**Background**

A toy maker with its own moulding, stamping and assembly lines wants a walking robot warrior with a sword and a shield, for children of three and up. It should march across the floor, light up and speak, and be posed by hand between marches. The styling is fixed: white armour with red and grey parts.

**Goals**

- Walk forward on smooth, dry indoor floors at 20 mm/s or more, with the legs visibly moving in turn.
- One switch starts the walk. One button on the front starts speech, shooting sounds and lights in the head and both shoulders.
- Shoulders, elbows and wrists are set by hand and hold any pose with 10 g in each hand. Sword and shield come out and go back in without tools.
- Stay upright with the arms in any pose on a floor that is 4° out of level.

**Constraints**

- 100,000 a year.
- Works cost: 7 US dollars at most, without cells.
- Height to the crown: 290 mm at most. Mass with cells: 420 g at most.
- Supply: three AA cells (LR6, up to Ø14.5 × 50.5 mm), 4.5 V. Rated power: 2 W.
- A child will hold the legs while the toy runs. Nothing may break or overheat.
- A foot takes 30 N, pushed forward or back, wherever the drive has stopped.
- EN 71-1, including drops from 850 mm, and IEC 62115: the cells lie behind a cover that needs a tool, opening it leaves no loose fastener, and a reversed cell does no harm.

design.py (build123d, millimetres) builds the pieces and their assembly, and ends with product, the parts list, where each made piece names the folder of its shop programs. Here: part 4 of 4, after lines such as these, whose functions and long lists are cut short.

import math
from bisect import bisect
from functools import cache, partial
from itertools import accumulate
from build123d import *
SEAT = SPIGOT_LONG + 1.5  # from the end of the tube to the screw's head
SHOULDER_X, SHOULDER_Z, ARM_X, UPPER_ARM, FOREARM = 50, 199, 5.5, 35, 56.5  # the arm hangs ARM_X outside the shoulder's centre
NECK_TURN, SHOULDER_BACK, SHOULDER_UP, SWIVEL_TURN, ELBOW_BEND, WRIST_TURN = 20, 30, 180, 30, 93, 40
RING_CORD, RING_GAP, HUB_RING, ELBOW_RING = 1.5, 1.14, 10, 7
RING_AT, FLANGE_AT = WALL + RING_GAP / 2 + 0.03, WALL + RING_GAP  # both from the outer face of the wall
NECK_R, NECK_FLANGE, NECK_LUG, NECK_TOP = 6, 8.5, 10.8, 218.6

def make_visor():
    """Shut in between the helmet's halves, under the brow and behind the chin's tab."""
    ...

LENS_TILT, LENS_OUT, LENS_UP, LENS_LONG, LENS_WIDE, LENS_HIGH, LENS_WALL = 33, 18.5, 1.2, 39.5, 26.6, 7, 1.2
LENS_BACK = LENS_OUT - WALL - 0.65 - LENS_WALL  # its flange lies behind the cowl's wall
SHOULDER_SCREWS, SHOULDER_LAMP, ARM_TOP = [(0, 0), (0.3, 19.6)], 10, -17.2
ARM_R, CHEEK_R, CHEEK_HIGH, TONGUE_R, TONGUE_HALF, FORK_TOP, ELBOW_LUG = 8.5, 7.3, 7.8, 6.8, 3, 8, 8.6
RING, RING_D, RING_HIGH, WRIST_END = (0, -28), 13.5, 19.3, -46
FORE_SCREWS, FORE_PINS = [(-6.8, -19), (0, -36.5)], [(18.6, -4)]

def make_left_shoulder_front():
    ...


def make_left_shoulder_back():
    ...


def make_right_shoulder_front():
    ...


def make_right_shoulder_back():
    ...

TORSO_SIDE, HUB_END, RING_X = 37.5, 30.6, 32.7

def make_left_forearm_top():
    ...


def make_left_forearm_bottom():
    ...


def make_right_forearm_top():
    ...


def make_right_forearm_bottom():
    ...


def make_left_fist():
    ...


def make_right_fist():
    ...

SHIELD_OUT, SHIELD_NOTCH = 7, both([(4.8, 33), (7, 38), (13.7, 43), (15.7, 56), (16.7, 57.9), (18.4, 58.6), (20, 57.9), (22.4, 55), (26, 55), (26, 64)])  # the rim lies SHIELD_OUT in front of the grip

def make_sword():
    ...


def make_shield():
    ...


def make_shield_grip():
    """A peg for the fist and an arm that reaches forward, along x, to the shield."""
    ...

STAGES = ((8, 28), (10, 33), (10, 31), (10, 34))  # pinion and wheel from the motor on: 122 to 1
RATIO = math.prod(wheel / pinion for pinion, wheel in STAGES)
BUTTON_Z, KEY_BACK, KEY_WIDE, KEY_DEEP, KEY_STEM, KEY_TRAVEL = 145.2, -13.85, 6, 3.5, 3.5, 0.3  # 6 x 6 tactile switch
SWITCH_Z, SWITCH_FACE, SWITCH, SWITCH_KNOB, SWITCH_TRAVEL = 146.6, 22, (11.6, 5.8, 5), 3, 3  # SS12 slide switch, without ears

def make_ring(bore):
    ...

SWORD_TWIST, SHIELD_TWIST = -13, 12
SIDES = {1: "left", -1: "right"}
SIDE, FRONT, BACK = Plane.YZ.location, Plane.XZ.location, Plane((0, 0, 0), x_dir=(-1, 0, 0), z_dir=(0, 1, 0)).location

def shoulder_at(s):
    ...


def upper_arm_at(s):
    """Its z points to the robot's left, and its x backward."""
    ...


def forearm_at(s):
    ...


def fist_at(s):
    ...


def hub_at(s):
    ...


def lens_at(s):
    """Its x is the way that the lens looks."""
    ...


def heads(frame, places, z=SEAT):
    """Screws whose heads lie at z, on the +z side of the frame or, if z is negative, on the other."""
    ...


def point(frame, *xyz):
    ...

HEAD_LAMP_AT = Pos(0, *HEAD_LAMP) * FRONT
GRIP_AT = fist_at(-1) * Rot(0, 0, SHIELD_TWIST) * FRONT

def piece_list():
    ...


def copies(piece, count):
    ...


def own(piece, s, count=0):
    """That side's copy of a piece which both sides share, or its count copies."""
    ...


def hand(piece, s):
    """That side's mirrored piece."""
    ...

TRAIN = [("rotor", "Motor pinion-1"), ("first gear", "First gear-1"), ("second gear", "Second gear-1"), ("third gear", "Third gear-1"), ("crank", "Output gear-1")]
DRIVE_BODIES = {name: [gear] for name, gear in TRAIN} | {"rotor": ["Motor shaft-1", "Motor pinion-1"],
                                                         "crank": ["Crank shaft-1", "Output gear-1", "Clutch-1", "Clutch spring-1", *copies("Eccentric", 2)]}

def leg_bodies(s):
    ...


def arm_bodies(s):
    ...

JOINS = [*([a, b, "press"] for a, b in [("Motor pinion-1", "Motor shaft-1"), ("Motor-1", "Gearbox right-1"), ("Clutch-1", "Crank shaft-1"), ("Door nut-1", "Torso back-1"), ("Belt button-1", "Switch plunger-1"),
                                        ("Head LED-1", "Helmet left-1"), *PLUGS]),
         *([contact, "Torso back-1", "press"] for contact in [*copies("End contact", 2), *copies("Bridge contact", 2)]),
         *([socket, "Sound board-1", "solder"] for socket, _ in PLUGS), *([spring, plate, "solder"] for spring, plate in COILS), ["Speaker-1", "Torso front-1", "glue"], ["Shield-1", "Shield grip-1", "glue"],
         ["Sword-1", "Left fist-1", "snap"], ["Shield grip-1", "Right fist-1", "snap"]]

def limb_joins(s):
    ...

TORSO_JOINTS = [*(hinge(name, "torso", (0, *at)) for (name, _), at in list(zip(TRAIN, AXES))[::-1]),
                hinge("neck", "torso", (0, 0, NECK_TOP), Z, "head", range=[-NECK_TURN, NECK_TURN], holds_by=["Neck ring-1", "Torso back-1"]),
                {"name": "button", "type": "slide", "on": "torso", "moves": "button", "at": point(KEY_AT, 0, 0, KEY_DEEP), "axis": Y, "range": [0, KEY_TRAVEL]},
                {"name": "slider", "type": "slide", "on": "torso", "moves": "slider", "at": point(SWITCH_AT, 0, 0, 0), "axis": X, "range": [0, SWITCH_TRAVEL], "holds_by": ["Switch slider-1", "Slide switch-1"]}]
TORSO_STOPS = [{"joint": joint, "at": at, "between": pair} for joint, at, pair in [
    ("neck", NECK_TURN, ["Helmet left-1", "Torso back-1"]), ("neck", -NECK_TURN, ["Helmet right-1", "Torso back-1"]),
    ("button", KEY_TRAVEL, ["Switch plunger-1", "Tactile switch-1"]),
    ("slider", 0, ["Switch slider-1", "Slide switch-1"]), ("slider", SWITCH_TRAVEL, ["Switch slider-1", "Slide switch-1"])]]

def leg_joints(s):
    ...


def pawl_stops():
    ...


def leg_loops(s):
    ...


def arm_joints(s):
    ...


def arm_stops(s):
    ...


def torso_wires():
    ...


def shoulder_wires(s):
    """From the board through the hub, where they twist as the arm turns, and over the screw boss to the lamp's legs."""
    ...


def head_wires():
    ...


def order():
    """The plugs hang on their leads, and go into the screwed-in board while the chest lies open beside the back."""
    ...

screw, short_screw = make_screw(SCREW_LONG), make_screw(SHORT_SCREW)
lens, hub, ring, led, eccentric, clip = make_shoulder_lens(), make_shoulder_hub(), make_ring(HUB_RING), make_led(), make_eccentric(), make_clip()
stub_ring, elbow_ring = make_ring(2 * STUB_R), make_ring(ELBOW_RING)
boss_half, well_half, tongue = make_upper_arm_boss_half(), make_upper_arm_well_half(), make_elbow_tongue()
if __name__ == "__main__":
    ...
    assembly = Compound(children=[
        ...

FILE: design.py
        FRONT * make_visor(),  # Visor-1
        HEAD_LAMP_AT * led,  # Head LED-1
        shoulder_at(1) * make_left_shoulder_front(),  # Left shoulder front-1
        shoulder_at(1) * make_left_shoulder_back(),  # Left shoulder back-1
        shoulder_at(-1) * make_right_shoulder_front(),  # Right shoulder front-1
        shoulder_at(-1) * make_right_shoulder_back(),  # Right shoulder back-1
        *[at * screw for s in SIDES for at in heads(shoulder_at(s), [(s * x, y) for x, y in SHOULDER_SCREWS], -SEAT)],  # Shoulder screw
        *[lens_at(s) * Pos(LENS_BACK, LENS_UP) * SIDE * lens for s in SIDES],  # Shoulder lens
        *[lens_at(s) * Pos(SHOULDER_LAMP, 0) * SIDE * Rot(0, 0, 90) * led for s in SIDES],  # Shoulder LED
        *[hub_at(s) * hub for s in SIDES],  # Shoulder hub
        *[hub_at(s) * Pos(RING_X, 0) * SIDE * ring for s in SIDES],  # Shoulder ring
        *[shoulder_at(s) * Pos(s * ARM_X, ARM_TOP + RING_AT) * FRONT * stub_ring for s in SIDES],  # Swivel ring
        *[upper_arm_at(s) * Pos(0, 0, TONGUE_HALF + RING_GAP / 2 - 0.02) * elbow_ring for s in SIDES],  # Elbow ring
        *[forearm_at(s) * Pos(0, WRIST_END + RING_AT) * FRONT * stub_ring for s in SIDES],  # Wrist ring
        Pos(0, 0, NECK_TOP - RING_AT) * make_ring(2 * NECK_R),  # Neck ring-1
        *[upper_arm_at(s) * boss_half for s in SIDES],  # Upper arm boss half
        *[upper_arm_at(s) * well_half for s in SIDES],  # Upper arm well half
        *[at * screw for s in SIDES for at in heads(upper_arm_at(s), [(0, 0)], -SEAT)],  # Elbow screw
        *[forearm_at(s) * SIDE * tongue for s in SIDES],  # Elbow tongue
        forearm_at(1) * make_left_forearm_top(),  # Left forearm top-1
        forearm_at(1) * make_left_forearm_bottom(),  # Left forearm bottom-1
        forearm_at(-1) * make_right_forearm_top(),  # Right forearm top-1
        forearm_at(-1) * make_right_forearm_bottom(),  # Right forearm bottom-1
        *[at * screw for s in SIDES for at in heads(forearm_at(s), [(s * x, y) for x, y in FORE_SCREWS], -SEAT)],  # Forearm screw
        fist_at(1) * make_left_fist(),  # Left fist-1
        fist_at(-1) * make_right_fist(),  # Right fist-1
        fist_at(1) * Rot(0, 0, SWORD_TWIST) * SIDE * make_sword(),  # Sword-1
        GRIP_AT * Rot(0, -90, 0) * make_shield_grip(),  # Shield grip-1
        GRIP_AT * Pos(0, 0, SHIELD_OUT) * make_shield(),  # Shield-1
    ])
    product = {
        "name": "Walking toy robot with sword and shield",
        "yearly": 100000,
        "pieces": piece_list(),
        "bodies": {"torso": ["Torso back-1", "Torso front-1"], **DRIVE_BODIES, **leg_bodies(1), **leg_bodies(-1), **arm_bodies(1), **arm_bodies(-1),
                   "head": ["Helmet left-1", "Helmet right-1", *copies("Helmet screw", 2), "Visor-1", "Head LED-1", "Neck ring-1"],
                   "button": ["Belt button-1", "Switch plunger-1"], "slider": ["Switch slider-1"]},
        "joins": [*JOINS, *limb_joins(1), *limb_joins(-1)],
        "joints": [*TORSO_JOINTS, *leg_joints(1), *leg_joints(-1), *arm_joints(1), *arm_joints(-1)],
        "stops": [*TORSO_STOPS, *pawl_stops(), *arm_stops(1), *arm_stops(-1)],
        "loops": [*leg_loops(1), *leg_loops(-1)],
        "couples": [{"follows": TRAIN[k][0], "drive": TRAIN[k + 1][0], "ratio": -wheel / pinion, "between": [TRAIN[k][1], TRAIN[k + 1][1]]} for k, (pinion, wheel) in enumerate(STAGES)][::-1],
        "followers": [{"joint": f"{side} pawl", "between": [own("Pawl", s), own("Ratchet roller", s)], "toward": 1} for s, side in SIDES.items()],
        "rolls": {"along": [0, -1, 0], "wheels": [[f"{side} {end} roller", own(piece, s)] for s, side in SIDES.items() for end, piece in (("front", "Tyre"), ("rear", "Rear roller"))]},
        # 0.7 mN m at 9000 rpm through 122 to 1 at 65 %; the clutch limits the peak
        "drives": [{"joint": "crank", "by": ["Motor-1", "Motor shaft-1"], "rated": 0.055, "peak": 0.07, "speed": round(9000 * 6 / RATIO)}],
        "tools": [{"on": hand("fist", s), "at": point(fist_at(s), 0, 0, 0), "payload_kg": 0.01} for s in SIDES],
        # Rails: BAT, 4.5 V from three AA cells through J1, behind a 0.75 A resettable fuse; a diode guards the speech chip (1 uA asleep; its volume must be set so that speaker and lamps take 140 mA at most).
        #        RUN, the same 4.5 V through the slide switch, which is the stop switch: 0.3 A walking, 0.45 A with the clutch slipping.
        # Motor: RUN and ground from J2, with a flyback diode and 100 nF. Belt button: the chip's KEY input from J2, and ground from the motor's tag.
        # Lamps: 12 mA each from the chip's outputs, by J3 (left shoulder), J4 (right shoulder) and J5 (head). Speaker: from BAT through a transistor on the chip's sound pin.
        "cables": [*torso_wires(), *shoulder_wires(1), *shoulder_wires(-1), *head_wires()],
        "order": order(),
        "show": [{"light": True, "move": {"button": KEY_TRAVEL}, "seconds": 0.3},
                 {"move": {"button": 0, "slider": SWITCH_TRAVEL}, "seconds": 0.3},
                 {"move": {"crank": 1080, "roll": 120}, "seconds": 2.4, "steady": True},
                 {"move": {"slider": 0, "left shoulder": 110, "right shoulder": 40, "neck": NECK_TURN}, "seconds": 1},
                 {"move": {"left elbow": 35, "left swivel": -20, "left wrist": -35, "right elbow": -40, "right swivel": 20, "right wrist": 25, "neck": -NECK_TURN}, "seconds": 1},
                 {"move": {**{f"{side} {joint}": 0 for side in SIDES.values() for joint in ("shoulder", "swivel", "elbow", "wrist")}, "neck": 0}, "seconds": 1}],
        # The mass is an estimate, with three alkaline cells in.
        "spec": {"grams": 335, "size": [None, None, 260], "volts": 4.5, "watts": 2},
    }
